**Product: folding crop-spraying drone, 30 litres**

**Who needs it**
- Contractors who spray small, wet or steep fields. They carry the drone between jobs in a pickup, fly it all season and repair it themselves.

**What it must do**
- Carry 30 litres (30 kg) and pump at least 14 L/min, with droplet size adjustable in flight.
- Hover for at least 7 minutes on the power of a full load, with a fifth of the charge left.
- Give full thrust of at least 1.8 times take-off weight.
- Be unfolded by one person without tools, with no more than 80 N of hand force.
- Take a fresh battery and a refill without tools.
- Have a damaged arm or drive changed in the field with hand tools and no soldering.

**Limits**
- Folded and standing on its feet: 1,000 mm at most in length, width and height.
- Mass with battery and no liquid: 45 kg at most.
- Leans to 30° in flight. Lands at 2 g with a full tank, on all feet.
- Farm chemicals, sun and dust. The electronics must survive hosing down, IPX5 to IEC 60529.

**What it must fit**
- Our 14-cell pack: 52 V, 30 Ah, 9.7 kg, 240 x 90 mm in plan and about 300 mm high. Its contacts face down from an overhanging head. Each end has two upright grooves, 14 mm wide, that close 221 mm above the base and can bear its weight; one end has a thumb latch. The system draws up to 9.5 kW steadily.
- Spray hose of 8 mm.

**Business**
- 200 drones a year.
- Parts made to our drawings: €2,500 a drone at most, with tooling spread over three years.
- We assemble, and do our own sheet, tube and machine work. Regular suppliers cover castings, extrusions, plastics and rubber moulding, composites, circuit boards, finishing and electric drives.

# The design

**What the airframe has to carry**

At the mass limits take-off is 45 + 30 = 75 kg, or 736 N. My working mass is 37 kg with the battery, so 67 kg or 657 N at take-off. A 2 g landing at 75 kg puts 368 N on each of four feet. At a 30° lean, a full tank of about 34 kg pulls sideways with 34 x 9.81 x 0.5 = 167 N.

**Rotor count and fold**

| Choice | At the brief's limits | Verdict |
|---|---|---|
| Six rotors | Same disc area needs 892 mm propellers, two more arms, hinges and drives | More to buy and repair |
| Four rotors, 1,092 mm | 365 N each; tips clear each other by 288 mm | Chosen |
| Arms fold down | Arm and lamp reach about 710 mm from the pin, so the hinges must stand higher than that | Tall legs |
| Arms fold flat | Both arms of a side lie along one rail; one needs about 150 mm over the other | Stepped frame |
| Pins rolled 20.5° | Rear arms rise as they fold forward, front arms sink as they fold back | Chosen |

The rolled pins let all four hinges sit near one level. Where a folded rear tube passes the front hinge, the two tubes' axes are 183 mm apart. The price is an order: rear arms open first and close last.

**A lock that thrust tries to open**

Thrust acts 635 mm from the fold pin. Because the pin leans, 365 x sin 20.5° x 0.635 = 81 N m tries to fold a rear arm; a front arm is pressed against its stop. A friction clamp would depend on how hard the user tightens it. I use an over-centre lever and link. The link works 53 mm from the pin, so it sees 81 / 0.053 = 1.5 kN, and 1.8 kN with the rotor's 17 x cos 20.5° = 16 N m, before the arm's own weight takes a little off. It is 0.33 mm too long for its room at dead centre, which leaves an estimated 2.2 kN of preload. A stud with two thread pitches sets this finely.

If that preload were lost, only a light spring would hold the lever, and an arm could fold in flight. So an acetal catch on each socket snaps over the lever's handle as it shuts. A thumb frees it, from above on two arms and from below on the others. Its hook bends 1.8 mm with 9 N and adds about 11 N to the 60 N that shut the lever, so 71 N at most. A pull of 30 N on the handle bends the catch's foot with 30 x 31 / 29 = 32 MPa and turns the lever back by about 1.5° of the 4° that it lies past dead centre. The preload still needs checking in service.

The arm is a 50 x 46 mm carbon tube. At the socket's mouth it carries 365 x 0.535 = 195 N m, or 195,000 / 3,480 = 56 MPa. Socket and hinge bracket are 7075, the pins tempered 42CrMo4.

**Bringing the hinge load into the frame**

The bracket's foot carries 365 x 0.667 = 243 N m. Four M6 screws of class 12.9 and two dowels hold it to a corner block. Two rails and two end beams of 30 x 50 x 2.5 mm box section join the blocks. A welded frame would distort and need its hinge seats machined afterwards, so the blocks have spigots, bedded in epoxy and screwed. An end beam carries 365 x 0.553 = 202 N m. At its cable holes that is 202,000 / 3,970 = 51 MPa.

The nose is the tail's frame turned over. Two hands of corner block serve four corners, one cradle serves all four arms, and one tray and one cover serve both ends.

**Drives**

Each propeller is driven directly by a frameless motor with 8.5 N m steady and 17 N m peak. Torque follows thrust: hovering at 67 kg needs 164 N a rotor, or 17 x 164 / 365 = 7.6 N m. At the 75 kg limit it would be 8.6 N m, just over the steady rating, so take-off mass must stay below 75 x 8.5 / 8.6 = 74 kg. The motor gives its torque directly, so I leave out a reducer, which would be one more thing to wear. Two 6002 bearings carry the shaft, and a spacer takes the clamping load between their inner rings.

**Tank, battery and spray**

The tank rests on the rails between four bevelled guides. Its foot reaches under the battery, so one latch holds both. The pack drops onto ribs in its guides; the connector's blades on the frame float and carry no weight.

Two 8 L/min pumps feed two spinning-disc nozzles under the rear rotors. At 7 L/min, 0.117 kg/s leaves each disc at 34 mm radius. The motor's 0.17 N m then holds 0.17 / (0.117 x 0.034²) = 1,260 rad/s, about 12,000 rpm. The full 20,000 rpm is there only up to about 4 L/min. Each nozzle's tilt is set by hand and clamped by one bolt.

**Landing**

Two bent hoops of 30 x 1.5 mm tube stand 522 mm apart. Even without help from the crossbars, 368 N at 118 mm gives 43 N m at a leg's socket, or 43,400 / 912 = 48 MPa.

**Materials and processes at 200 a year**

| Pieces | Material | Process and what it asks |
|---|---|---|
| Rails, end beams | 6061-T6 | Sawn box section, drilled in a jig |
| Corner blocks, leg mounts | 6061-T6 | Milled; angled faces on an angle plate |
| Hinge brackets, arm sockets | 7075-T6 | Milled; pin holes square to the cheeks |
| Motor mounts, controller saddles | 6063-T6 | Sawn from extrusion, then machined |
| Bases, bells | 6061-T6 | Turned; stator and upper bearing seats, or bore and ring seat, in one chucking |
| Rotor shafts, spacers | Stainless 303 | Turned |
| Cradles, crossbar tees | PA6-GF30 | Injection moulded, drafted |
| Covers, trays | ASA | Vacuum formed, trimmed |
| Tank | HDPE, 4 mm | Rotationally moulded, openings cut |
| Filler caps | PP | Moulded plain, thread cut on a lathe |
| Manifold, guides, lever catches | Acetal | Turned, milled or sawn |
| Hoops | 6061-T6 | Bent soft, aged |
| Shelves, radar plates | 5052-H32 | Laser cut; the radar plates are bent |

The cost aim decides the covers: 400 a year don't repay an injection tool of that size. Cradles at 800 a year are small enough to mould.

Motors, controllers, propellers, carbon tubes, pumps, flowmeter, battery connector, radars and navigation electronics are bought.

**Wires that leave with the arm**

Drive leads of 6 mm² run inside the tube and through the hinge in a braided sleeve; the front ones go on along the rail in a nylon conduit. All bolt to two copper bars of 16 x 8 mm: 4 x 150 A / 128 mm² = 4.7 A/mm² between the screws at peak. Their ring terminals pass every bore on the way, so an arm comes off with its leads. The front leads to the far bar need a crimped splice. Hoses run under the rear tubes and cross the fold near its axis.

**Building and servicing it**

1. Join the frame; add brackets, cradles, guides and landing gear.
2. Fit trays, boards, bus bars and electronics; close the covers on foam squeezed from 6 to 4 mm.
3. Lower the tank with its pumps between the rails.
4. Build motors and arms on the bench and pin them on. Lift the covers again to bolt down their leads, connect the hoses, set each link, and lower the battery.

For an arm change, the tail's cover comes off, and for a front arm the nose's too. The power leads are unbolted, the data lead unplugged and the hinge pins drawn; a rear arm's hose and nozzle lead are freed as well.

**Check against the brief**

- 30 litres: to be tested by filling.
- 14 L/min: the pumps are rated at 16 together; to be tested through the hoses. Droplets are coarser at full flow, as worked out above. Their size is adjusted in flight by disc speed, over CAN; the range is to be measured.
- Hover: not shown yet. 0.8 x 30 / 195 x 60 = 7.4 minutes, from 30 Ah at 195 A, is close to the 7 needed and rests on the estimated mass; to be tested, and mass must come off if it falls short.
- Thrust: calculated 1,460 / 657 = 2.2, for three seconds at peak current; still 1.98 at the mass limit; to be tested. The buyer must confirm that the pack gives the 620 A this takes.
- Folded size: met with the nozzles straight, about 840 long, 960 wide and 890 high. Nozzles left tilted more than about 5° outward exceed the width and must be turned back first.
- Mass: 37 kg is an estimate; to be weighed.
- Hand force: estimated 71 N at most, with the lever's catch; to be tested. Levers, blade holders and blades need no tools.
- Battery and refill without tools: met; the battery has a thumb latch and the caps turn by hand. The rear arms must be open to reach the caps.
- Arm or drive change: hand tools and no soldering by layout, if motor and controller are changed together and spares come with terminals and splices crimped on; to be tested in the field.
- 30° lean: the guides share 167 N; to be tested with moving liquid.
- 2 g landing: 48 MPa in the hoops, which yield at about 240; mounts and feet to be tested.
- Chemicals, sun, dust and IPX5: to be tested.
- Pack and hose: the fittings take 8 mm hose, so that is met. The guides leave 0.4 mm round a pack of nominal size; its tolerance and contact layout must come from the buyer.
- Cost: not costed. Shared parts, formed covers and lathe-cut cap threads serve it. Before release the drawn parts must be priced against €2,500, with tooling spread over 600 drones.
- A season's flying: life not shown; latches, hinges and bearings need an endurance run.

Weak spots that stay open: the frame's joints are glued, so a bent rail means major work for contractors who do their own repairs. Either the buyer agrees to a spare frame, or the joints must come apart. An empty tank shows only through the flowmeter, so the flight controller must be set to stop the pumps when flow ends.

**Rotors that could start or fail**

Two weak spots I don't accept without a rule:
- There is no stop button; the drives are disarmed by radio. The battery's own switch cuts their power, but it lies between the rotors. The operating instructions that go with each drone keep the drives disarmed while anyone is near, and the switch off during refills, pack changes, folding and any other work on the drone.
- Four rotors leave no spare if one fails, and the drone then falls. The flight controller is set to keep it inside a programmed boundary, and the instructions have that boundary drawn over ground clear of people.

No drone is released without the instructions and this setting, and the boundary is to be tested in flight first.

design.py (build123d, millimetres) builds the pieces and their assembly, and ends with product, the parts list, where each made piece names the folder of its shop programs. Its other words: bodies: what moves as one, the first standing still; joins: how the copies of a body hold; joints: a tree, each at 0 in the pose drawn; stops: copies that meet at the end of a range; loops: pins that close a linkage; springs: their two ends; cables: drawn only; order: each copy with the way it comes from, and how far; show: about six seconds of the product at work; carries: the load of its use; yearly: how many are made in a year; spec: the ratings, loads, sizes and flows of such a product; drives: what moves each axis; tools: tool points with their payload; balances: it walks, flies, swims or balances. Part 1 of 6:

FILE: design.py
"""A folding 30 litre spraying quadcopter. x to the right, y forward, z up."""
import functools
import math

from build123d import *


# Axes
CHASSIS_Z = 573  # middle of the rails
FOLD_X, FOLD_Y, FOLD_RISE = 230, 267, 9  # fold pins; the rear pair stands higher, the front pair lower
AZIMUTH, ROLL, FOLD = 40, 20.5, 127  # open arm from the cross axis, roll of the pin about it, fold angle
TUBE_D, TUBE_BORE, TUBE_SEAT, TUBE_Y = 50, 46, 50.04, -21  # arm tube, the bore of its clamps, and its offset from the fold pin
ARM_LENGTH = 635  # fold pin to rotor
PIVOT_Y, BLADE_LENGTH, BLADE_TOE = 41.5, 504.5, 3.4
CORNERS = {1: (1, 1), 2: (-1, 1), 3: (-1, -1), 4: (1, -1)}  # motor number: side, end
REAR = (3, 4)
SPIN = {1: 1, 2: -1, 3: 1, 4: -1}  # 1 is anticlockwise from above
HUB_ANGLE = {1: -11, 2: 6, 3: -3, 4: 3}
STOW_ANGLE = {1: -8, 2: 3.5, 3: 0, 4: 0}
HOLDER_AT = {1: (-366, -7), 2: (-366, 6), 3: (-217, -1), 4: (-368, -3)}  # along and about the tube
NOZZLE_TILT, INLET_TURN = {3: -8, 4: 7}, 35  # each inlet is turned outward about its stalk

# Threads: pitch, clearance hole, head of a cap screw, its counterbore and key, and flats, hexagon height and height of a lock nut
PITCH = {2: 0.4, 3: 0.5, 4: 0.7, 5: 0.8, 6: 1, 8: 1.25}
CLEAR = {2: 2.4, 3: 3.4, 4: 4.5, 5: 5.5, 6: 6.6}
HEAD = {2: 3.8, 3: 5.5, 4: 7, 5: 8.5, 6: 10, 8: 13}
COUNTERBORE = {3: 6, 4: 8, 5: 9.5, 6: 10.5}
KEY = {2: 1.5, 3: 2.5, 4: 3, 5: 4, 6: 5, 8: 6}
LOCK_NUT = {3: (5.5, 2.4, 4), 4: (7, 3.2, 5), 5: (8, 4.7, 6.2), 6: (10, 5.2, 7)}
THREAD_DEPTH, RUN_OUT = 10, 2.5  # of a blind M4 thread; pitches of core hole under any blind thread
LEAD_IN, SMALL_LEAD_IN = 0.8, 0.4  # chamfers of bores and spigots, and of pin holes
RIVET_NUT_HOLE, RIVET_NUT_SINK, RIVET_NUT_THREAD = 6, 0.5, (4.2, 8.7)  # M4 as set; its thread lies between these depths
BUSH_SQUEEZE, LEAD_SQUEEZE = 0.6, 0.3  # rubber bushes over their holes, and under their leads

# Chassis
RAIL_W, RAIL_H, RAIL_WALL = 30, 50, 2.5
RAIL_X, RAIL_END = 151, 222
RAIL_IN, RAIL_OUT = RAIL_X - RAIL_W / 2, RAIL_X + RAIL_W / 2
DECK, KEEL = CHASSIS_Z + RAIL_H / 2, CHASSIS_Z - RAIL_H / 2
BEAM_Y, BEAM_END = 270, 96
SPIGOT_LENGTH, SPIGOT_BORE, SPIGOT_DEPTH = 38, 20, 52
SPIGOT_PLAY, SPIGOT_CORNER = 0.6, 2  # for the tolerance and the inside corners of box section to EN 755-8; epoxy fills the play
CONDUIT, CONDUIT_X, CONDUIT_END, CONDUIT_SEAT = (16, 14), 149, 228, 16.2  # a nylon tube carries the leads through each rail, past its screws, and ends in the wells
RAIL_SCREWS, BEAM_SCREWS = (192, 208), (67, 83)
MAIN_LEAD_X, MAIN_LEAD_Z, MAIN_LEAD_D, MAIN_LEAD_HOLE, BEAM_SLEEVE = 16, 582, 13, 18, 36  # leads of 35 mm2, and the length of their bushes
SEAT_BORE, SEAT_THREAD = 44, 17  # depths of the cable bore and the threads behind the hinge bracket
WELL = (132, 162, -262, -227)  # cable well in each corner block

# Hinge and latch, in the frame of the open arm
NECK_X, NECK_Y, NECK_W = -32, -26, 22
BRACKET_H, JAW_H, BUTT_X, WEB_Y = 48, 36.2, -10.5, -8
NECK_BOSS, NECK_SCREWS, NECK_SCREW_SEAT = (35, 40), (10.5, 12.7), -17  # the neck is widened for four screws
DOWEL, DOWEL_Z, DOWEL_DEPTHS = (4, 12), 19, (7, 6)  # holes in the corner block and in the bracket
DOWEL_SLOT = 0.6  # the bracket's second hole is so much longer along the line of the dowels, and only sets its roll
CABLE_BORE, HINGE_SLEEVE = 17, (15, 44)  # bore and length of its rubber lining; a drive lead's ring terminal passes beside the other leads
FOLD_PIN_D, LEVER_PIN_D, PIN_HEAD_H, PIN_WASHER_T = 10, 6, 2.5, 1
PIN_HEAD_D = {FOLD_PIN_D: 12, LEVER_PIN_D: 9}  # the fold pin's head would be 9 too, but has to stand over its shank
HINGE_BUSH, LINK_BUSH = (12, 12), (10, 6)  # outside and length
LEVER_PIVOT, SOCKET_PIN = (25, -57), (48, -60)
LEVER_ARM, LATCH_PRELOAD = 84.5, 0.33
LINK_LENGTH = LEVER_ARM - math.dist(LEVER_PIVOT, SOCKET_PIN) + LATCH_PRELOAD
LINK_D, LINK_PIN_D, LINK_PIN_LENGTH, LINK_SLOT = 7, 8, 20, 7.4
LINK_PIN_PLAY, EYE_BORE = 0.03, 7.94  # the pins are plain; they turn in fork and lever, and are pressed into the link's eyes, reamed 5/16 inch
EYE_D, EYE_ROUND, EYE_T, EYE_REACH, EYE_THREAD = 13, 4, 7, 19, 11  # head of an eye, and the tip and thread of its M5 shank
LINK_END, LINK_THREAD = 9.5, 12  # the stud begins this far from each pin, and is tapped so deep
LINK_FLATS, LINK_FINE_PITCH = (5.5, 12), 0.5  # across and along the spanner flats; a fine pitch at the lever's end for a turnbuckle's left hand
SOCKET_H, SLEEVE_D, SLEEVE_FROM, SLEEVE_TO, TUBE_FROM = 35.9, 58, 40, 100, 44
SOCKET_SCREWS, SOCKET_SCREW_Y, SOCKET_LUG, FORK_H = (75, 90), 12.5, 18, 22
SOCKET_BACK, SOCKET_BLEND = 2, 5.5  # the tongue's back, and its round into the sleeve, which ends at the sleeve's outline
CROSS_BOLT_X, CROSS_BOLT_SEAT = 87, 28.3
SOCKET_FLAT = -50.2  # the flat along the sleeve, which carries the lever's catch
LEVER_CATCH, LEVER_CATCH_SCREWS = (88, 121, 131, 3.5), (95, 7)  # start of its foot, start and end of its hook, and the foot's thickness; place of its screws
SAW_D, SLIT = 50, 2  # slitting cutter and clamp slit
SOCKET_SLIT_FROM, FORK_FLOOR, FORK_EYE = 54, -50.5, 8  # the slit runs to the bottom of the tube's seat
SOCKET_LINER, SOCKET_LINER_PLAY, BRAID_D = (2.4, 1.5, 0.5), 0.1, 13  # wall, lip radius and draft of the liner that the leads slide in as the arm folds, and their braided sleeve
LEVER_SIDE = ((17, 17.5), (102, 6.5))  # the lever tapers between these stations to these half heights
LEVER_BACK, LEVER_FLOOR, LEVER_RELIEF = -13, -8, (27, -9.6, 22.8)  # floor of the link slot; end, floor and height of the lug's room

# Cradles and guides
CRADLE_Y, CRADLE_T, CRADLE_WEB, CRADLE_R = 126, 18, 3, 31
CRADLE_EAR_Y, CRADLE_EAR_Z, CRADLE_EAR_T = 16, (571, 588), 4
CRADLE_DIMPLE = (616, 3, 3)  # height, diameter and depth of the hole in the sloping face
CRADLE_EXIT = 13.5  # the tube leaves the cradle at this slope; jaw and lips are measured along that way and across it
JAW_ROOT, JAW_TIP, JAW_FACE, JAW_BACK = -12, 28, -37, -47  # the lower jaw, which leaves room for the hose
LINER_T, LINER_SEAT = 10, 53.4  # the seat is oval because the tube lies askew
LIP_RAMP, UPPER_LIP, LOWER_LIP = (15, 27), (23.8, 27.5), (-22.8, -30)  # start and end of each lip's lead-in, and its face at both
GUIDE_SCREW_Z = (CHASSIS_Z - 14, CHASSIS_Z + 14)
TANK_GUIDE_Y, GUIDE_SEATS = (159.5, -54), (7, 3)
GUIDE_PLAY, GUIDE_WALL, GUIDE_TOP, GUIDE_FLARE = 0.4, 8, 611, (5, 30)  # the battery's channel; width and angle of its lead-in
LEDGE_Y, LEDGE, LEDGE_Z = 26, (12, 4), 596  # width and reach of the ribs that carry the battery
CATCH_X, CATCH_W, CATCH_WINDOW, CATCH_TOP = 126, 32, (580, 592.3), 602  # the bar that the battery's latch hooks under

# Landing gear
LEG_D, LEG_WALL, LEG_SEAT, LEG_BEND, LEG_LEAN = 30, 1.5, 30.2, 60, 18
LEG_TOP = (131, 259)
FOOT_D, FOOT_BORE, FOOT_LENGTH, FOOT_Y = 50, 29, 72, 250
FOOT_SLIT, FOOT_SCREWS, FOOT_SCREW_SEAT = 1.5, (19.7, 32), 7.5
MOUNT_SCREW, MOUNT_THREAD, MOUNT_FLOOR, MOUNT_SHOULDER, MOUNT_BOLT, MOUNT_END, MOUNT_D = 25, 11.6, 12, 23, 39, 52, 38
BAR_D, BAR_WALL, BAR_Z, BAR_STOP = 20, 1.5, 195, 21
TEE_WALL, TEE_SLIT, TEE_REACH, TEE_LENGTH, TEE_SEAT = 3.5, (1.6, 3.2), 52, 58, 4.5
TEE_SCREWS, TEE_BOLT, TEE_BOLT_SEAT = ((-27, 20), (-19.5, -20)), 42, 15
RADAR_PLATE_T, RADAR_CLAMP_X, RADAR_CLAMP_Y, RADAR_CLAMP_T = 3, 55, 16, 8
RADAR_BEND, RADAR_TAB_Y, RADAR_TAB = 70, -26, 38
RADAR_SCREWS, ALTIMETER_SCREWS = ((-22, 12), (22, 12), (-22, 30), (22, 30)), ((-39, 32), (39, 32))

# Covers and bays: each bay is shut by a foam gasket, a bulkhead in its cover and rubber round every lead, and breathes through a membrane
SKIN = 2
RIM_SEAL_T, RIM_SEAL_GAP, RIM_SEAL_W, RIM_SEAL_FRONT = 6, 4, 5.5, -281  # soft foam of 30 kPa, free and squeezed
TRAY_FLANGE, COVER_FLANGE, FLANGE_EAR = (6, 3), (7.5, 4), 14  # reach from the rim and thickness of the lands that the foam lies between, and width of a post's ear
POSTS, POST_D = ((85, -350), (153, -312)), 8  # close inside the rim, they set the gap between the lands
HOLD_DOWN, HOLD_DOWN_SIZE = (0, -BEAM_Y), (8, 24, 14)  # holds the middle of the bulkhead down; diameter, base and depth of thread
TRAY_FRONT, TRAY_DRAFT, COVER_DRAFT, SEAL_TOP = -285.2, 4, 9, DECK + RIM_SEAL_GAP
COVER_RIM, COVER_EAVE = DECK + 1, 3  # the cover's skirt hangs outside the foam and keeps the spray off it
BULKHEAD_Y, BULKHEAD_T, GLUE_GAP = -285, 5, 0.1
TRANSIT_X, TRANSIT, TRANSIT_SQUEEZE = 96, (70, 8, 12), 0.4  # a block of rubber in each notch of the bulkhead
DRIVE_LEAD_D, DATA_LEAD_D, COAX_D, LEAD_D = 5.5, 3, 2.5, 4
TRANSIT_WAYS = {"data": (66, DATA_LEAD_D), "atomiser": (72, LEAD_D), "pump": (78, LEAD_D), "drive bus": (84, DATA_LEAD_D), "rear minus": (91, DRIVE_LEAD_D), "rear plus": (99, DRIVE_LEAD_D),
                "front minus": (107, DRIVE_LEAD_D), "front plus": (115, DRIVE_LEAD_D), "trunk": (122, LEAD_D), "antenna": (127, COAX_D)}
NOSE_WAYS = ("drive bus", "trunk", "antenna")
RIM = [(95, -364, 12), (107, -369.5, 10), (148, -350, 45), (172, -312, 45)]  # right half of the tail's outline
ROOF = [(100, 622, 30), (116, 630, 12), (190, 619)]  # right half of the cover's top
ANTENNA_AT, BOSS_D, BOSS_Z = (141, -300), 36, 635
ANTENNA_BUSH, ANTENNA_HOLE, ANTENNA_NUT = (10, 1, 9), 10.2, (16, 5)  # size, pitch and length of the bush that a thin nut holds in the cover
SMA, SMA_JACK, SMA_PLUG = (6.35, 0.7), 7, (5.5, 9)  # 1/4-36 thread; length of the jack; how far its plug reaches over it and below it
LAMP_Z, LAMP_HOLE, LAMP_SCREW_X = 582, 8, 14
GASKET_T, GASKET_GAP = 0.8, 0.65  # rubber under the lamp's screws and the camera, free and squeezed
BAY_VENT_AT, BAY_VENT_HOLE = (-119, -346), 6
SHELF_T = 4
BUS_BAR, BUS_BAR_X, BUS_BAR_Y = (68, 16, 8), 7, -6  # on the board
DRIVE_STUDS, TERMINAL_STUDS = (31, 43, 55, 67), (31, 67)  # the drives' screws along each bar; two of them go on into the board's terminals
TERMINAL, TERMINAL_PINS = (10, 7), (3.6, (3, 3), 1.6)  # side and height; pitch, count and drill of its pins
DRIVE_LUG, MAIN_LUG = (5.3, 10, 1, 20, 6, 6), (8.4, 16, 2.4, 38, 10.6, 15)  # hole, width and thickness of the palm, length, diameter and length of the barrel
REAR_CROSSING, FRONT_CROSSING, CROSSING_RISE = (62, -314, 609), (57, -321, 611), 4  # a drive's lead to the far bar crosses the bay from here, the right ones higher and the left ones lower
SPLICE_D, SPLICE_LENGTH = 7, 26  # a butt connector in its sleeve; it lengthens each front drive's lead to the far bar
DRIVE_WASHER, MAIN_WASHER = (10, 5.3, 1), (16, 8.4, 1.6)  # ISO 7089, on each palm
DRIVE_SPRING, MAIN_SPRING, SPRING_DISH = (10, 5.1, 1), (16, 8.2, 1.4), 0.15  # conical contact washers under the heads, and the dish that is left when tight
AUX_PLUGS = {"power module": (-60, 20.2), "left atomiser": (-60, 13.6), "left pump": (-60, 7), "right atomiser": (60, 13.6), "right pump": (60, 7)}
FUSES = {"power module": (0, 90), "left atomiser": (-46.5, 180), "left pump": (-30.5, 270), "right atomiser": (46.5, 0), "right pump": (30.5, 270)}  # place, and the side that the fused pins lie on
FUSE_Y, FUSE_HOLDER, FUSE_PINS = 15, (12.5, 38), ((7.62, 5.08), 1.35)  # closed upright holders for 5 x 20 fuses; pitches and drill of their pins
BOARD_AT, BOARD_SIZE, BOARD_SCREWS, BOARD_LIFT = (0, -316), (160, 48, 2), (74, 17), 10
GROMMET_AT, GROMMET_HOLE = (119, -346), 10
SOCKET_Y, SOCKET_SCREW_X, SOCKET_THREAD, SOCKET_GAP, SOCKET_FLOAT = -199, 30, 14, 1, 0.8  # the battery stands clear of its socket, whose contacts float

# Battery and tank
BATTERY_Y, BATTERY_SIZE, BATTERY_Z = -140, (240, 90), (375, 616, 672)
CATCH_PIVOT, CATCH_PIN, CATCH_SWING, CATCH_HOOK = (-127, 659), 3, 3.5, 3  # the battery's latch
TANK_WALL, TANK_ROUND, TANK_BLEND, TANK_PARTING = 4, 15, 3, 60
CAP_AT, CAP_TILT = (133, 726), 42  # middle of each shoulder, lean of the necks
FILLER_D, FILLER_PITCH, FILLER_H, FILLER_BORE = 98, 3, 24, 76
CAP_D, CAP_H, CAP_WALL, CAP_RIBS = 106, 23, 3, 16
CAP_MINOR, CAP_THREAD = 94.8, 18.7  # the seal lies in the minor diameter, above the thread
CAP_SEAL_T, CAP_SEAL_SQUEEZE, CAP_SEAL_BORE = 3, 1, 88  # a narrow ring of closed-cell foam
PUMP_RING, PUMP_RING_SEAT, PUMP_LAND, PUMP_WASHER = (18, 2), (21.2, 2.7), (4, 2), (26, 18.1, 1)  # adjustable stud as in ISO 6149: O-ring, its recess, the plain land inside and outside the port, and the back-up washer
OUTLET_D, OUTLET_PITCH, OUTLET_Z, OUTLET_BORE = 48, 3, 236, 27
OUTLET_STOCK = 1.2  # moulded onto the neck's end and faced off, so that no parting line crosses the O-ring
FLANGE_Z, FLANGE_SCREWS = (1.5, 15.5), 20.5  # the flange turns on the neck until its holes line up, a quarter of a pitch either way
OUTLET_RING, OUTLET_GROOVE = (33, 3), (40.2, 32.4, 2.3)  # O-ring, and the outside, inside and depth of its groove
MANIFOLD_D, MANIFOLD_FLATS, MANIFOLD_H, PORT_Z, PORT_D, PORT_THREAD = 70, 54, 36, -16, 20, 11
PUMP_NUT, PUMP_NECK, FINE_PITCH = (26, 5), 9, 1.5  # flats and height of the lock nut; the pump's shoulder from the manifold
PLUG_D, PLUG_THREAD, PLUG_RING, PLUG_RING_SEAT = 32, 9, (32, 2), (37.4, 1.5)
STRAINER_D, STRAINER_COLLAR, STRAINER_FOOT = 26, -4, 4

# Motor pod: origin on the tube's axis under the rotor
POD_FROM, POD_TO, POD_D, POD_TOP, TUBE_END = -35, 55, 57, 36, 46
POD_SCREWS, POD_SCREW_Z, POD_LUG, POD_KEEL, POD_PLATE, POD_HALF = (-22, 5, 32), -38, 16, -44.5, 6, 38
POD_WINDOWS, LAMP_SCREW_AT = ((-20, -5), (8, 24)), 51
POD_PIN_X, POD_PIN, KEEL_HOLES = 1.5, (4, 10), (-8.5, 18.5)  # spring pins set the rotor's axis on the tube
BASE_SCREWS, BASE_PILOT, PILOT_SEAT = (16, 33), (40, 1.5), (40.05, 1.7)
BASE_VENTS, BASE_POCKET, BASE_THREAD = (12, 50, 9), (19.5, 31.5, 40), 8
BEARING_Z, BEARING = (42, 67), (15, 32, 9)  # 6002
BEARING_SEAT, JOURNAL = 31.98, 15.006  # N7 and k5; both rings are pressed, so the bearings have C3 clearance
SHOULDER_R = 0.2  # the tool's radius in the corners of the bearings' shoulders; a 6002 allows 0.3
STATOR_D, STATOR_BORE, STATOR_Z, STATOR_H, SLOTS, POLES = 111, 78, 53, 18, 36, 40
BELL_D, BELL_BORE, BELL_Z, BELL_VENTS = 120, 116.4, (50, 76), 20
HUB_Z, HUB_SCREW_Y, HUB_SCREW_SEAT, HUB_PILOT, HUB_PILOT_DEPTH, SHAFT_THREAD = (89, 97, 101), 12.5, 95, 12, 5.5, 13
HUB_TROUGH = (7, 20, 99)  # half width, half length and floor
WASHER_T, SHIM_T, BOLT_WASHER_T, ROOT_D, ROOT_H = 1, 0.5, 1.6, 28, 13
BLADE_SLEEVE_D, BLADE_BUSH = 10, (12, 12)
DISC_SPRING, SPRING_GAP = (20, 10.2, 0.5), 0.8  # the bolt clamps the sleeve; a disc spring of series C, 1.15 high when free, presses the blade with 210 N
STRAP_Z, STRAP_T, STRAP_H, STRAP_FLANGE, STRAP_HOLE = HUB_Z[1] + ROOT_H + 2 * WASHER_T + SHIM_T + SPRING_GAP, 5, 8, 4, 6.1
SADDLE_X, SADDLE_SCREWS, SADDLE_TOP = (-160, -100), ((-150, -110), 32.5), 20
SADDLE_WINDOW = (-142, -118, -2)
LEAD_HOLE_X, LEAD_HOLE_D, LEAD_GROMMET_Z = -130, 20, (19, 30)  # under the middle of the controller's seat, and filled by its grommet
LAMP_LEAD_D = 2
OUTLETS = {"plus": (-3, 3.6, DRIVE_LEAD_D), "minus": (-3, -3.6, DRIVE_LEAD_D), "data": (2.5, 0, DATA_LEAD_D), "lamp": (6.5, 0, LAMP_LEAD_D)}  # the leads' ways in that grommet
HOLDER_T = 20

# Blade: radius from the pivot, leading edge, trailing edge, thickness, pitch angle, rise
BLADE_ROWS = [(3, 12.5, -12.5, 11, 0, 0), (20, 14.5, -15, 10.5, 7, 0), (45, 21, -24, 9, 19, 0), (75, 25.5, -34, 7.5, 23, 0), (115, 27, -41, 6.5, 21, 0),
              (170, 26, -40, 5.6, 17.5, 0.5), (235, 23, -36, 4.7, 14.5, 1), (330, 18, -31, 3.6, 12, 2), (420, 11, -28, 2.5, 11, 3),
              (470, 3, -29, 1.9, 11, 4), (BLADE_LENGTH, -12, -31.5, 1.4, 11, 4.5)]

# Nozzle: origin on the tilt axis
KNUCKLE_T, NOZZLE_AT, TONGUE = 4, (-35, 2, -62), (8, -17.4)  # the tongue's shoulders stop the tilt
STALK_D, STALK_WALL, STALK_Z = 18, 1.5, (-55, -216)
NOZZLE_FLANGE, NOZZLE_SCREW_R, NOZZLE_FLOOR, NOZZLE_FOOT = -235, 19.5, -262, -275
HOSE_D, HOSE_ANGLE, LEAD_ENTRY = 8, 4, (-32, 6)
CONNECTOR_D, CONNECTOR_LENGTH, CONNECTOR_X = 14, 72, -50  # beside the tube, behind the motor
INLET_R, INLET_SEAT, INLET_Z, FOOT_R, DISC_D, DISC_TEETH = 30.5, 21, -268.5, 22, 68, 36
INLET_THREAD, SPOUT_D, SPOUT_R = (8, 1, 6), 5.5, 10  # size, pitch and length; the spout feeds the middle of the disc
DISC_TOP, DISC_PLATE_T, PLATE_SCREW_R = -279, 1.5, 28
DISC_WELL, DISC_GROOVES, DISC_GROOVE = 30, 24, (2, 1.2)  # the grooves bring the liquid up to speed
LID_RING, LID_RING_SEAT = (29, 1.5), (32.4, 1.2)  # O-ring and its recess


def sin(degrees):
    return math.sin(math.radians(degrees))


def cos(degrees):
    return math.cos(math.radians(degrees))


def tan(degrees):
    return math.tan(math.radians(degrees))


def heading(a, b):
    return math.degrees(math.atan2(b[1] - a[1], b[0] - a[0]))


def polar(radius, angle, centre=(0, 0)):
    return centre[0] + radius * cos(angle), centre[1] + radius * sin(angle)


def on_line(a, b, v):
    """The point at height v on the line through a and b."""
    return a[0] + (b[0] - a[0]) * (v - a[1]) / (b[1] - a[1]), v


def four(x, y):
    return [(x, y), (-x, y), (-x, -y), (x, -y)]


def both_sides(half):
    """A whole outline from its right half."""
    return [*half, *[(-c[0], *c[1:]) for c in reversed(half)]]


def outline(*corners):
    """A face from corners (u, v) or (u, v, radius)."""
    runs = []
    for before, corner, after in zip(corners[-1:] + corners[:-1], corners, corners[1:] + corners[:1]):
        p = Vector(*corner[:2])
        if len(corner) == 2 or not corner[2]:
            runs.append([p])
            continue
        a, b = ((Vector(*q[:2]) - p).normalized() for q in (before, after))
        half, r = a.get_angle(b) / 2, corner[2]
        runs.append([p + a * (r / tan(half)), p + (a + b).normalized() * (r / sin(half) - r), p + b * (r / tan(half))])
    edges = []
    for run, following in zip(runs, runs[1:] + runs[:1]):
        if len(run) == 3:
            edges.append(Edge.make_three_point_arc(*run))
        if (following[0] - run[-1]).length > 1e-6:
            edges.append(Edge.make_line(run[-1], following[0]))
    face = Face(Wire(edges))
    return face if face.normal_at().Z > 0 else -face


def panel(u0, u1, v0, v1, radius=0):
    return [(u0, v0, radius), (u1, v0, radius), (u1, v1, radius), (u0, v1, radius)]


def inset(corners, by):
    """The same outline with every side moved inward."""
    turn = math.copysign(1, sum(a[0] * b[1] - a[1] * b[0] for a, b in zip(corners, corners[1:] + corners[:1])))
    moved = []
    for before, corner, after in zip(corners[-1:] + corners[:-1], corners, corners[1:] + corners[:1]):
        a, b = heading(before, corner), heading(corner, after)
        bend = (b - a + 180) % 360 - 180
        radius = corner[2] - by * math.copysign(1, bend * turn) if len(corner) > 2 and corner[2] else 0
        moved.append((*polar(by / cos(bend / 2), a + bend / 2 + 90 * turn, corner), max(radius, 0.2) if radius else 0))
    return moved


def prism(corners, start, end, plane=Plane.XY, mode=Mode.ADD):
    extrude(plane.offset(start) * outline(*corners), amount=end - start, dir=plane.z_dir, mode=mode)


def drafted(corners, start, end, draft, plane=Plane.XY, mode=Mode.ADD):
    """A prism whose sides lean in by the draft from start to end."""
    return loft([plane.offset(start) * outline(*corners), plane.offset(end) * outline(*inset(corners, abs(end - start) * tan(draft)))], ruled=True, mode=mode)


def block(x0, x1, y0, y1, z0, z1, radius=0, mode=Mode.ADD):
    prism(panel(x0, x1, y0, y1, radius), z0, z1, mode=mode)


def turned(profile, plane=Plane.XY, mode=Mode.ADD):
    """A body of revolution from (radius, height) corners."""
    revolve(plane * (Plane.XZ * outline(*profile)), Axis(plane.origin, plane.z_dir), mode=mode)


def rod(at, way, d, length, mode=Mode.ADD):
    """A cylinder from a point, or one from each of a list of points."""
    with Locations(*[Plane(start, z_dir=way) for start in (at if isinstance(at, list) else [at])]):
        Cylinder(d / 2, length, align=(Align.CENTER, Align.CENTER, Align.MIN), mode=mode)


def hole(at, way, d, depth):
    rod(at, way, d, depth, Mode.SUBTRACT)


def tapped(at, way, size, depth, pitch=None):
    """A blind thread with its run-out."""
    pitch = pitch or PITCH[size]
    hole(at, way, size, depth)
    hole(at, way, size - pitch, depth + RUN_OUT * pitch)


def mouth(at, way, d, size=LEAD_IN):
    """The lead-in of a hole."""
    turned([(0, 0), (d / 2 + size, 0), (d / 2, size), (0, size)], Plane(at, z_dir=way), Mode.SUBTRACT)


def ring(outer, inner, z0, z1):
    return [(inner / 2, z0), (outer / 2, z0), (outer / 2, z1), (inner / 2, z1)]


def aim(at, way):
    return Plane(at, z_dir=way).location


def point(place, *at):
    return (place * Pos(*at)).position


def direction(place, *way):
    return point(place, *way) - place.position


X, Y, Z = Vector(1, 0, 0), Vector(0, 1, 0), Vector(0, 0, 1)
OVER, HALF_TURN = Rot(180, 0, 0), Rot(0, 0, 180)
ENDS = (Location(), HALF_TURN)  # tail, nose

# Frames of the four arms
PIN_ROLL = {1: 180 + ROLL, 2: -ROLL, 3: 180 - ROLL, 4: ROLL}
UP = {n: 1 if cos(PIN_ROLL[n]) > 0 else -1 for n in CORNERS}
HINGE = {n: Pos(side * FOLD_X, end * FOLD_Y, CHASSIS_Z - end * FOLD_RISE) * Rot(0, 0, heading((0, 0), (side * cos(AZIMUTH), end * sin(AZIMUTH)))) * Rot(PIN_ROLL[n], 0, 0)
         for n, (side, end) in CORNERS.items()}
ARM = {n: HINGE[n] * Rot(0, 0, FOLD) for n in CORNERS}
POD = {n: ARM[n] * Pos(ARM_LENGTH, TUBE_Y, 0) * Rot(-PIN_ROLL[n], 0, 0) for n in CORNERS}
ROTOR = {n: POD[n] * Rot(0, 0, HUB_ANGLE[n]) for n in CORNERS}
BLADE_ANGLE = {(n, s): 180 + STOW_ANGLE[n] - HUB_ANGLE[n] + s * BLADE_TOE for n in CORNERS for s in (1, -1)}
BLADE = {(n, s): ROTOR[n] * Pos(0, s * PIVOT_Y, HUB_Z[1] + WASHER_T + ROOT_H / 2) * Rot(0, 0, angle) for (n, s), angle in BLADE_ANGLE.items()}
NOZZLE = {n: POD[n] * Pos(NOZZLE_AT) * Rot(NOZZLE_TILT[n], 0, 0) for n in REAR}
ATOMISER = {n: NOZZLE[n] * Rot(0, 0, CORNERS[n][0] * INLET_TURN) for n in REAR}

# The latch is a four-bar toggle: bracket, socket, link and lever. The link is a strut, longer by LATCH_PRELOAD than its room at dead centre.
# The pins' play takes 0.11 of that. A hand's 60 N springs the rest, 3.3 kN, and snaps the lever 4 degrees past centre, where its floor meets the fork and about 2.2 kN is left
FOLDED_PIN = polar(math.hypot(*SOCKET_PIN), heading((0, 0), SOCKET_PIN) + FOLD)
SPAN = math.dist(LEVER_PIVOT, FOLDED_PIN)
LEVER_ANGLE = heading(LEVER_PIVOT, FOLDED_PIN) - math.degrees(math.acos((LEVER_ARM**2 + SPAN**2 - LINK_LENGTH**2) / (2 * LEVER_ARM * SPAN)))
LEVER = {n: HINGE[n] * Pos(*LEVER_PIVOT) * Rot(0, 0, LEVER_ANGLE) for n in CORNERS}
LINK = {n: HINGE[n] * Pos(*FOLDED_PIN) * Rot(0, 0, heading(FOLDED_PIN, polar(LEVER_ARM, LEVER_ANGLE, LEVER_PIVOT))) for n in CORNERS}

# Where the folded tube crosses its cradle
ALONG_TUBE = direction(ARM[4], 1, 0, 0)
TUBE_IN_CRADLE = point(ARM[4], 0, TUBE_Y, 0) + ALONG_TUBE * ((-CRADLE_Y - point(ARM[4], 0, TUBE_Y, 0).Y) / ALONG_TUBE.Y)
CRADLE_C = (round(TUBE_IN_CRADLE.X, 1), round(TUBE_IN_CRADLE.Z, 1))

# Legs lean out along the azimuth of the arms
MOUNT = {n: Pos(side * LEG_TOP[0], end * LEG_TOP[1], KEEL) * Rot(0, 0, heading((0, 0), (side * cos(AZIMUTH), end * sin(AZIMUTH)))) for n, (side, end) in CORNERS.items()}
LEG_WAY = Vector(sin(LEG_LEAN), 0, -cos(LEG_LEAN))
SPLAY = math.degrees(math.atan(tan(LEG_LEAN) * cos(AZIMUTH)))
RAKE = math.degrees(math.asin(sin(LEG_LEAN) * sin(AZIMUTH)))
HOOP_DROP = (KEEL - FOOT_D / 2) / cos(SPLAY)
HOOP = [end * Plane((LEG_TOP[0], 0, KEEL), Y, (cos(SPLAY), 0, sin(SPLAY))).location for end in ENDS]
LEG_STRAIGHT = HOOP_DROP / cos(RAKE) - LEG_BEND * tan(45 + RAKE / 2) - MOUNT_FLOOR
SKID = 2 * (LEG_TOP[1] + HOOP_DROP * tan(RAKE) - LEG_BEND * tan(45 + RAKE / 2))
TEE_AT = point(MOUNT[4], *(LEG_WAY * ((KEEL - BAR_Z) / cos(LEG_LEAN))))
TEE_LEAN = math.degrees(math.asin(sin(LEG_LEAN) * cos(AZIMUTH)))
BAR = Pos(0, TEE_AT.Y, BAR_Z) * Rot(90 - math.degrees(math.atan(tan(LEG_LEAN) * sin(AZIMUTH))), 0, 0)
RADAR_PLATE = Pos(0, TEE_AT.Y, BAR_Z - BAR_D / 2 - RADAR_PLATE_T)
RADAR_FACE = Pos(0, RADAR_TAB_Y, -RADAR_PLATE_T) * Rot(RADAR_BEND, 0, 0) * Pos(0, 0, 2 * RADAR_PLATE_T)  # outer face of the plate's tab

TAIL_WALL = Pos(0, RIM[0][1] + (DECK - LAMP_Z) * tan(TRAY_DRAFT), LAMP_Z) * Rot(90 + TRAY_DRAFT, 0, 0)
FILLER = {s: Pos(s * CAP_AT[0], TANK_PARTING, CAP_AT[1]) * Rot(0, s * CAP_TILT, 0) for s in (1, -1)}
CAP = {s: FILLER[s] * Pos(0, 0, FILLER_H + CAP_SEAL_T - CAP_SEAL_SQUEEZE + CAP_WALL - CAP_H) for s in FILLER}
MANIFOLD = Pos(0, TANK_PARTING, OUTLET_Z)


# ---------------------------------------------------------------- chassis
def box_section(length):
    block(-RAIL_W / 2, RAIL_W / 2, -length, length, -RAIL_H / 2, RAIL_H / 2)
    block(RAIL_WALL - RAIL_W / 2, RAIL_W / 2 - RAIL_WALL, -length, length, RAIL_WALL - RAIL_H / 2, RAIL_H / 2 - RAIL_WALL, mode=Mode.SUBTRACT)


# Rivet nuts in the right rail: outside for the cradles, which hang the other way up in front, and inside for the guides
RAIL_NUTS = [(RAIL_W / 2, end * CRADLE_Y + s * CRADLE_EAR_Y, end * (CHASSIS_Z - z)) for end in (1, -1) for s in (1, -1) for z in CRADLE_EAR_Z]
RAIL_NUTS += [(-RAIL_W / 2, y, z - CHASSIS_Z) for y in TANK_GUIDE_Y for z in GUIDE_SCREW_Z]
RAIL_NUTS += [(-RAIL_W / 2, BATTERY_Y + s * LEDGE_Y, GUIDE_SCREW_Z[1] - CHASSIS_Z) for s in (1, -1)]


def make_side_rail():
    with BuildPart() as rail:
        box_section(RAIL_END)
        for end in (1, -1):
            for y in RAIL_SCREWS:
                hole((0, end * y, -RAIL_H), Z, CLEAR[5], 2 * RAIL_H)
        for x, y, z in RAIL_NUTS:
            hole((x, y, z), X * -x, RIVET_NUT_HOLE, RAIL_WALL)
            mouth((x, y, z), X * -x, RIVET_NUT_HOLE, RIVET_NUT_SINK)
    return rail.part


def make_side_rail_left():
    with BuildPart() as rail:
        add(mirror(make_side_rail(), Plane.YZ, mode=Mode.PRIVATE))
    return rail.part


def make_end_beam():
    with BuildPart() as beam:
        box_section(BEAM_END)
        Hole(CLEAR[4] / 2)
        for end in (1, -1):
            for y in BEAM_SCREWS:
                hole((0, end * y, -RAIL_H), Z, CLEAR[5], 2 * RAIL_H)
            hole((-RAIL_W, end * MAIN_LEAD_X, MAIN_LEAD_Z - CHASSIS_Z), X, MAIN_LEAD_HOLE, 2 * RAIL_W)
    return beam.part


SEAT = Plane(Pos(0, 0, -CHASSIS_Z) * HINGE[4] * Pos(NECK_X, NECK_Y, 0) * Rot(0, 90, 0))  # the face under the bracket; its z points out along the arm
SEAT_SCREWS, SEAT_DOWELS = four(*NECK_SCREWS[::-1]), [(s * DOWEL_Z, 0) for s in (1, -1)]
SPIGOTS = [Plane((RAIL_X, -RAIL_END, 0), Z, Y), Plane((BEAM_END, -BEAM_Y, 0), Z, -X)]
SPIGOT_BORES = [((CONDUIT_X, SPIGOT_LENGTH - RAIL_END, 0), CONDUIT_SEAT), ((BEAM_END - SPIGOT_LENGTH, -BEAM_Y, 0), SPIGOT_BORE)]
MOUNT_HOLES = [polar(s * MOUNT_SCREW, -AZIMUTH, (LEG_TOP[0], -LEG_TOP[1])) for s in (1, -1)]


@functools.cache
def make_corner_block():
    back, w, h = -BEAM_Y - RAIL_W / 2, RAIL_W / 2 - RAIL_WALL - SPIGOT_PLAY / 2, RAIL_H / 2 - RAIL_WALL - SPIGOT_PLAY / 2
    seat = [(SEAT.origin.X + (y - SEAT.origin.Y) * tan(AZIMUTH), y) for y in (back, -244)]
    spigot = panel(-h, h, -w, w, SPIGOT_CORNER)
    with BuildPart() as corner:
        prism([(BEAM_END, back), *seat, (RAIL_OUT, -228, 6.5), (RAIL_OUT, -RAIL_END), (116, -RAIL_END), (BEAM_END, -238)], -RAIL_H / 2, RAIL_H / 2)
        for root, (tip, bore) in zip(SPIGOTS, SPIGOT_BORES):
            prism(spigot, 0, SPIGOT_LENGTH - LEAD_IN, root)
            drafted(spigot, SPIGOT_LENGTH - LEAD_IN, SPIGOT_LENGTH, 45, root)
            hole(tip, -root.z_dir, bore, SPIGOT_DEPTH)
        block(*WELL, -RAIL_H, RAIL_H, 6.5, Mode.SUBTRACT)
        block(102, 128, -280.5, -254, -RAIL_H, RAIL_H, 6.5, Mode.SUBTRACT)  # lightening
        hole(SEAT.origin, -SEAT.z_dir, CABLE_BORE, SEAT_BORE)
        tapped([SEAT.from_local_coords(at) for at in SEAT_SCREWS], -SEAT.z_dir, 6, SEAT_THREAD)
        hole([SEAT.from_local_coords(at) for at in SEAT_DOWELS], -SEAT.z_dir, DOWEL[0], DOWEL_DEPTHS[0])
        for s in (1, -1):
            for x, y in [(RAIL_X, -y) for y in RAIL_SCREWS] + [(x, -BEAM_Y) for x in BEAM_SCREWS]:
                hole((x, y, s * h), -Z * s, 5, h)
        for x, y in MOUNT_HOLES:
            hole((x, y, -RAIL_H), Z, CLEAR[6], 2 * RAIL_H)
    return corner.part


def make_corner_block_left():
    with BuildPart() as corner:
        add(mirror(make_corner_block(), Plane.YZ, mode=Mode.PRIVATE))
    return corner.part


def leaving(*corners, centre=CRADLE_C):
    """Corners given along and across the way that the tube leaves its cradle."""
    return [(*polar(v, CRADLE_EXIT + 90, polar(u, CRADLE_EXIT, centre)), *radius) for u, v, *radius in corners]


CRADLE_SLOPE, CRADLE_HEEL = ((RAIL_OUT, 597), (CRADLE_C[0] - 33, CRADLE_C[1] + 45)), (222, 581)
CRADLE_ARM = ((-2, CRADLE_R), (22, CRADLE_R + 4))  # underside of the upper jaw, from the tube's centre
JAW_THROAT = [(JAW_ROOT, JAW_FACE, 3), (JAW_ROOT - 2.8, -27)]
DIMPLE_X = on_line(*CRADLE_SLOPE, CRADLE_DIMPLE[0])[0]
DIMPLE = Plane((DIMPLE_X, 0, CRADLE_DIMPLE[0]), z_dir=(sin(heading(*CRADLE_SLOPE)), 0, -cos(heading(*CRADLE_SLOPE))))


def cradle_outline():
    (x, z), (root, tip) = CRADLE_C, CRADLE_ARM
    jaw = leaving((-4, JAW_BACK, 10), (JAW_TIP, JAW_BACK, 3), (JAW_TIP, JAW_FACE, 1.5), *JAW_THROAT)
    return [(RAIL_OUT, 561), (*CRADLE_HEEL, 10), *jaw, (x, z), (x + root[0], z + root[1]), (x + tip[0], z + tip[1], 1.5), (x + tip[0], CRADLE_SLOPE[1][1], 1.5), (*CRADLE_SLOPE[1], 8), CRADLE_SLOPE[0]]


CRADLE_HOLES = [(RAIL_OUT, s * CRADLE_EAR_Y, z) for s in (1, -1) for z in CRADLE_EAR_Z]


def cradle_core():  # the foot is cored from the rail's side
    with BuildPart() as core:
        loft([Plane.YZ.offset(x) * outline(*panel(-t, t, z0, z1)) for x, t, z0, z1 in ((RAIL_OUT, 6, 565, 594.5), (CRADLE_HEEL[0], 5, CRADLE_HEEL[1] + 4, 593.5))], ruled=True)
    return core.part


def make_cradle(drilled=True):
    """Lies in the XZ plane, about its middle web."""
    x, z = CRADLE_C
    windows = [[(172, 598), (192, 598), (205.5, 613), (195, 629)], [(196, 598), (219, 598), (207.3, 610.6)], [(222.5, 598), (236, 598), (225, 610), (220.5, 622), (209.3, 612.8)],
               [(207.4, 615.2), (219.5, 625), (219.8, 635), (201, 637), (196.7, 631.4)], [(202.8, 639.6), (220.4, 637.7), (225.5, 648.5), (214, 655)],
               [(215.7, 657.4), (227, 651), (232, 656.3), (223.5, 668)], [(234.5, 658.3), (249, 663.3), (272, 667), (272, 670), (225.8, 670)],
               [(225, 584), (249, 584), (242.5, 595.3), (225, 595.3)],
               leaving((JAW_ROOT + 1, JAW_FACE - 3), (JAW_ROOT + 1, JAW_BACK + 4), (-4, JAW_BACK + 3), (JAW_TIP - 3, JAW_BACK + 3), (JAW_TIP - 3, JAW_FACE - 3))]
    with BuildPart() as cradle:
        for s in (1, -1):
            drafted(cradle_outline(), 0, s * CRADLE_T / 2, 1, Plane.XZ)
            drafted(panel(RAIL_OUT, RAIL_OUT + CRADLE_EAR_T, 563, 596), 0, s * (CRADLE_EAR_Y + 7), 0.6, Plane.XZ)
        block(RAIL_OUT, RAIL_OUT + 1, -CRADLE_EAR_Y - 7, CRADLE_EAR_Y + 7, 564, 595)
        turned([(0, -CRADLE_T), (CRADLE_R + 0.4, -CRADLE_T), (CRADLE_R, 0), (CRADLE_R + 0.4, CRADLE_T), (0, CRADLE_T)], Plane((x, 0, z), z_dir=Y), Mode.SUBTRACT)
        add([drafted(window, s * CRADLE_T / 2, s * CRADLE_WEB / 2, 1, Plane.XZ, Mode.PRIVATE) for s in (1, -1) for window in windows], mode=Mode.SUBTRACT)
        hole(CRADLE_HOLES, X, CLEAR[4], 2 * CRADLE_EAR_T)
        add(cradle_core(), mode=Mode.SUBTRACT)
        if drilled:
            hole(DIMPLE.origin, DIMPLE.z_dir, *CRADLE_DIMPLE[1:])
    return cradle.part


def make_cradle_liner(front=False):
    """Rubber of 70 Shore that the folded tube snaps into. Its lips are bonded to the jaws, so the tube has to crush them to leave.
    A rear arm's weight holds it in. A front arm's pulls it out with 3.3 N m, and two lips hold 7.8 without friction, 24 when wet."""
    (start, end), origin = LIP_RAMP, (0, 0)
    crest, nose = leaving((start, UPPER_LIP[0]), (end, UPPER_LIP[1]), centre=origin)
    with BuildPart() as liner:
        with BuildSketch():
            Circle(CRADLE_R)
            add(outline(origin, CRADLE_ARM[0], polar(80, 110), polar(80, 170), polar(60, 256 if front else 246)), mode=Mode.INTERSECT)
            add(outline(*leaving((0, UPPER_LIP[0]), centre=origin), crest, nose, on_line(*CRADLE_ARM, CRADLE_ARM[1][1] - 0.4), CRADLE_ARM[0], polar(CRADLE_R - 1, 100)))
            if front:
                add(outline(*leaving((JAW_THROAT[1][0], LOWER_LIP[0]), (start, LOWER_LIP[0]), (end, LOWER_LIP[1]), (end - 1, JAW_FACE), *JAW_THROAT, centre=origin)))
            Ellipse(LINER_SEAT / 2, TUBE_D / 2, heading(origin, (ALONG_TUBE.X, ALONG_TUBE.Z)), mode=Mode.SUBTRACT)
        extrude(amount=LINER_T / 2, both=True)
    return liner.part


def make_cradle_liner_front():
    return make_cradle_liner(True)


CHANNEL = [size / 2 + GUIDE_PLAY for size in BATTERY_SIZE]


def make_battery_guide():
    (x, y), (flare, angle), lip, low = CHANNEL, GUIDE_FLARE, CHANNEL[0] - GUIDE_WALL, KEEL + 2
    with BuildPart() as guide:
        block(lip, RAIL_IN, -y - GUIDE_WALL, y + GUIDE_WALL, low, GUIDE_TOP)
        block(lip, x, -y, y, low, GUIDE_TOP, mode=Mode.SUBTRACT)
        drafted(panel(0, x, -y, y, 1), GUIDE_TOP - flare / tan(angle), GUIDE_TOP, -angle, mode=Mode.SUBTRACT)
        block(CATCH_X, RAIL_IN, -CATCH_W / 2, CATCH_W / 2, low, GUIDE_TOP, mode=Mode.SUBTRACT)
        for z0, z1 in (CATCH_WINDOW, (CATCH_TOP, GUIDE_TOP + 10)):
            prism(panel(-CATCH_W / 2, CATCH_W / 2, z0, z1, 4.2), x, CATCH_X, Plane.YZ, Mode.SUBTRACT)
        for at in (LEDGE_Y, -LEDGE_Y):
            block(x - LEDGE[1], x, at - LEDGE[0] / 2, at + LEDGE[0] / 2, low, LEDGE_Z)
            hole((RAIL_IN, at, GUIDE_SCREW_Z[1]), -X, CLEAR[4], 20)
            hole((RAIL_IN - GUIDE_SEATS[0], at, GUIDE_SCREW_Z[1]), -X, COUNTERBORE[4], 20)
    return guide.part


TANK_GUIDE, TANK_GUIDE_Z = [(RAIL_IN, -10), (RAIL_IN, 22), (116.5, 22), (116.5, 17.3), (131, -10)], (KEEL + 2, DECK - 2)

def make_tank_guide():
    with BuildPart() as guide:
        prism(TANK_GUIDE, *TANK_GUIDE_Z)
        for z in GUIDE_SCREW_Z:
            hole((RAIL_IN, 0, z), -X, CLEAR[4], 30)
            hole((RAIL_IN - GUIDE_SEATS[1], 0, z), -X, COUNTERBORE[4], 30)
    return guide.part


# ---------------------------------------------------------------- hinge and latch
BRACKET_PINS = (((0, 0), FOLD_PIN_D), (LEVER_PIVOT, LEVER_PIN_D))


def bracket_plan(neck):
    """The cheeks' outline on a neck of this width."""
    y0, y1, nose, heel = NECK_Y - neck / 2, NECK_Y + neck / 2, (23.5, -64.7), (-17.5, -2)
    return [(NECK_X, y0), (*on_line((-20, -37), nose, y0), 5.5), (*nose, 5), (32, -64, 4), (36, -57, 5), (36, 0, 3), (24, 4.5, 10), (-2, 10.5, 9.5), (*heel, 5), (*on_line((-20.5, -15), heel, y1), 5.5), (NECK_X, y1)]


BRACKET_SCREWS = [(NECK_Y + y, z) for y, z in four(*NECK_SCREWS)]


def make_hinge_bracket():
    with BuildPart() as bracket:
        for neck, height in ((NECK_W, BRACKET_H), NECK_BOSS):
            prism(bracket_plan(neck), -height / 2, height / 2)
        block(BUTT_X, 60, -80, 20, -JAW_H / 2, JAW_H / 2, mode=Mode.SUBTRACT)
        block(-30, 60, WEB_Y, 20, -JAW_H / 2, JAW_H / 2, mode=Mode.SUBTRACT)
        for (x, y), d in BRACKET_PINS:
            hole((x, y, -BRACKET_H), Z, d, 2 * BRACKET_H)
            for s in (1, -1):
                mouth((x, y, s * BRACKET_H / 2), -Z * s, d, SMALL_LEAD_IN)
        hole((NECK_X, NECK_Y, 0), X, CABLE_BORE, 40)
        hole((NECK_X, NECK_Y, DOWEL_Z), X, DOWEL[0], DOWEL_DEPTHS[1])
        with BuildSketch(Plane.YZ.offset(NECK_X)), Locations((NECK_Y, -DOWEL_Z)):
            SlotCenterToCenter(DOWEL_SLOT, DOWEL[0], 90)
        extrude(amount=DOWEL_DEPTHS[1], mode=Mode.SUBTRACT)
        hole([(NECK_X, y, z) for y, z in BRACKET_SCREWS], X, CLEAR[6], 30)
        hole([(NECK_SCREW_SEAT, y, z) for y, z in BRACKET_SCREWS], X, COUNTERBORE[6], 10)
    return bracket.part


def sawn(path, z0, z1):
    """The room that the slitting cutter leaves along a straight path."""
    with BuildSketch(Plane.XY.offset(z0), mode=Mode.PRIVATE) as swept:
        with Locations(((path[0][0] + path[1][0]) / 2, (path[0][1] + path[1][1]) / 2)):
            SlotCenterToCenter(math.dist(*path), SAW_D, heading(*path))
    extrude(swept.sketch, amount=z1 - z0, mode=Mode.SUBTRACT)


SOCKET_WAY = panel(-41, -11, -13.5, 13.5, 6.5)  # for the leads
SOCKET_SLIT = [(SOCKET_SLIT_FROM, TUBE_Y + 23 + SAW_D / 2), (SLEEVE_TO + SAW_D, TUBE_Y + 23 + SAW_D / 2)]
SOCKET_FORK = [(0, FORK_FLOOR - SAW_D / 2), (SLEEVE_TO, FORK_FLOOR - SAW_D / 2)]
LEVER_SLOT = [(-SAW_D, LEVER_FLOOR + SAW_D / 2), (LEVER_ARM + 3, LEVER_FLOOR + SAW_D / 2)]
LEVER_ROOM = [(-SAW_D, LEVER_RELIEF[1] + SAW_D / 2), (LEVER_RELIEF[0], LEVER_RELIEF[1] + SAW_D / 2)]


def make_arm_socket():
    x, y = SOCKET_PIN
    with BuildPart() as socket:
        with BuildSketch(Plane.YZ.offset(SLEEVE_FROM)) as section:
            with Locations((TUBE_Y, 0)):
                Circle(SLEEVE_D / 2)
            add([outline(*panel(TUBE_Y, 18, -SOCKET_LUG / 2, SOCKET_LUG / 2)), outline(*panel(y - FORK_EYE, TUBE_Y, -FORK_H / 2, FORK_H / 2))])
            fillet([v for v in section.vertices() if abs(math.hypot(v.X - TUBE_Y, v.Y) - SLEEVE_D / 2) < 0.01 and abs(v.Y) > 1], 6.5)
        extrude(amount=SLEEVE_TO - SLEEVE_FROM)
        prism([(-45, -SOCKET_H / 2, 4), (-BUTT_X, -SOCKET_H / 2), (-BUTT_X, SOCKET_H / 2), (-45, SOCKET_H / 2, 4)], BUTT_X, SLEEVE_FROM, Plane.YZ)
        prism([(BUTT_X, -45), (SLEEVE_FROM, -45), (SLEEVE_FROM, y - FORK_EYE, 6.9), (x + FORK_EYE, y - FORK_EYE, 6.9), (x + 13, SOCKET_FLAT, 5.5), (SLEEVE_TO, SOCKET_FLAT), (SLEEVE_TO, 18, 4), (68, 18, 5), (60, 8.2, 5.5),
               (SLEEVE_FROM, 8.2), (SLEEVE_FROM, SOCKET_BACK, SOCKET_BLEND), (14, SOCKET_BACK, 5.5), (5.5, -BUTT_X, 10), (BUTT_X, -BUTT_X, -BUTT_X)], -SLEEVE_D, SLEEVE_D, mode=Mode.INTERSECT)
        with BuildSketch(Plane.YZ.offset(SLEEVE_FROM)):
            add(outline(*panel(SOCKET_BACK, SOCKET_BACK + 2 * SOCKET_BLEND, -SLEEVE_D / 2, SLEEVE_D / 2)))
            add(section.sketch_local, mode=Mode.SUBTRACT)
        extrude(amount=-SOCKET_BLEND, mode=Mode.SUBTRACT)
        hole((TUBE_FROM, TUBE_Y, 0), X, TUBE_SEAT, SLEEVE_TO)
        mouth((SLEEVE_TO, TUBE_Y, 0), -X, TUBE_SEAT)
        prism(SOCKET_WAY, BUTT_X, TUBE_FROM, Plane.YZ, Mode.SUBTRACT)
        drafted(SOCKET_WAY, BUTT_X + LEAD_IN, BUTT_X, -45, Plane.YZ, Mode.SUBTRACT)
        sawn(SOCKET_SLIT, -SLIT / 2, SLIT / 2)
        sawn(SOCKET_FORK, -LINK_SLOT / 2, LINK_SLOT / 2)
        Hole(HINGE_BUSH[0] / 2)
        with Locations(SOCKET_PIN):
            Hole(LINK_BUSH[0] / 2)
        with Locations((CROSS_BOLT_X, TUBE_Y)):
            Hole(CLEAR[4] / 2)
        for s in (1, -1):
            hole((CROSS_BOLT_X, TUBE_Y, s * CROSS_BOLT_SEAT), Z * s, COUNTERBORE[5], 3)
            mouth((0, 0, s * SOCKET_H / 2), -Z * s, HINGE_BUSH[0], SMALL_LEAD_IN)
        for at in SOCKET_SCREWS:
            hole((at, SOCKET_SCREW_Y, 0), Z, 4, SOCKET_LUG / 2 + 3)
            hole((at, SOCKET_SCREW_Y, 0), -Z, CLEAR[4], SOCKET_LUG / 2)
            hole((at, SOCKET_SCREW_Y, -SOCKET_LUG / 2), -Z, COUNTERBORE[4], 10)
        hole([(LEVER_CATCH_SCREWS[0], SOCKET_FLAT, s * LEVER_CATCH_SCREWS[1]) for s in (1, -1)], Y, 3, 6)
    return socket.part


LINER_ENDS = (BUTT_X + 0.2, TUBE_FROM + 1)
LINER_PARTING = sum(LINER_ENDS) / 2


def make_socket_liner():
    """Lines the leads' way from end to end, with a round lip at each."""
    wall, lip, draft = SOCKET_LINER
    with BuildPart() as liner:
        for by, lean, mode in ((0, draft, Mode.ADD), (wall, -draft, Mode.SUBTRACT)):
            for end in LINER_ENDS:
                drafted(inset(SOCKET_WAY, SOCKET_LINER_PLAY + by), LINER_PARTING, end, lean, Plane.YZ, mode)
        fillet([edge for face in liner.faces().filter_by(Axis.X) for edge in face.inner_wires()[0].edges()], lip)
    return liner.part


def make_latch_lever():
    (x0, z0), (x1, z1) = LEVER_SIDE
    with BuildPart() as lever:
        prism([(-6.5, -6.5, 6.5), (8, -6.5, 5.5), (17, LEVER_BACK, 8), (92, -12, 8), (100, -16, 10), (120, -17, 14), (133, -6, 1.5), (130, -4, 1.5), (117, -13, 10), (101, -8, 8), (91, 6.5, 6), (78, 7, 6), (70, 3.5, 8), (48, 7, 20), (-6.5, 6.5, 6.5)], -z0, z0)
        prism([(-10, -z0), (x0, -z0), (x1, -z1), (140, -z1), (140, z1), (x1, z1), (x0, z0), (-10, z0)], -30, 30, Plane.XZ, Mode.INTERSECT)
        sawn(LEVER_SLOT, -LINK_SLOT / 2, LINK_SLOT / 2)
        sawn(LEVER_ROOM, -LEVER_RELIEF[2] / 2, LEVER_RELIEF[2] / 2)
        Hole(LEVER_PIN_D / 2)
        for s in (1, -1):
            mouth((0, 0, s * z0), -Z * s, LEVER_PIN_D, SMALL_LEAD_IN)
        with Locations((LEVER_ARM, 0)):
            Hole(LINK_PIN_D / 2)
    return lever.part


def make_lever_catch():
    """Its hook snaps over the edge of the handle as the lever shuts; the tab beyond is for the thumb."""
    start, hook, end, t = LEVER_CATCH
    top = SOCKET_FLAT - t
    with BuildPart() as catch:
        block(start, end, top, SOCKET_FLAT, -10, 11)
        prism([(SOCKET_FLAT, 4), (top, 4), (top, 8.5, 2), (-81.8, 8.5), (-81.2, 4.7), (-82.2, 4.7), (-87, 8.5), (-93, 12), (-93, 14.5), (-87, 11), (SOCKET_FLAT, 11)], hook, end, Plane.YZ)
        hole([(LEVER_CATCH_SCREWS[0], top, s * LEVER_CATCH_SCREWS[1]) for s in (1, -1)], Y, CLEAR[3], t)
    return catch.part


def pin_shape(d):
    r, head, top = d / 2 - 0.02, PIN_HEAD_D[d] / 2, PIN_HEAD_H
    return [(0, -BRACKET_H), (r - 0.3, -BRACKET_H), (r, 0.5 - BRACKET_H), (r, 0), (head, 0), (head, top - 0.6), (head - 0.6, top), (0, top)]
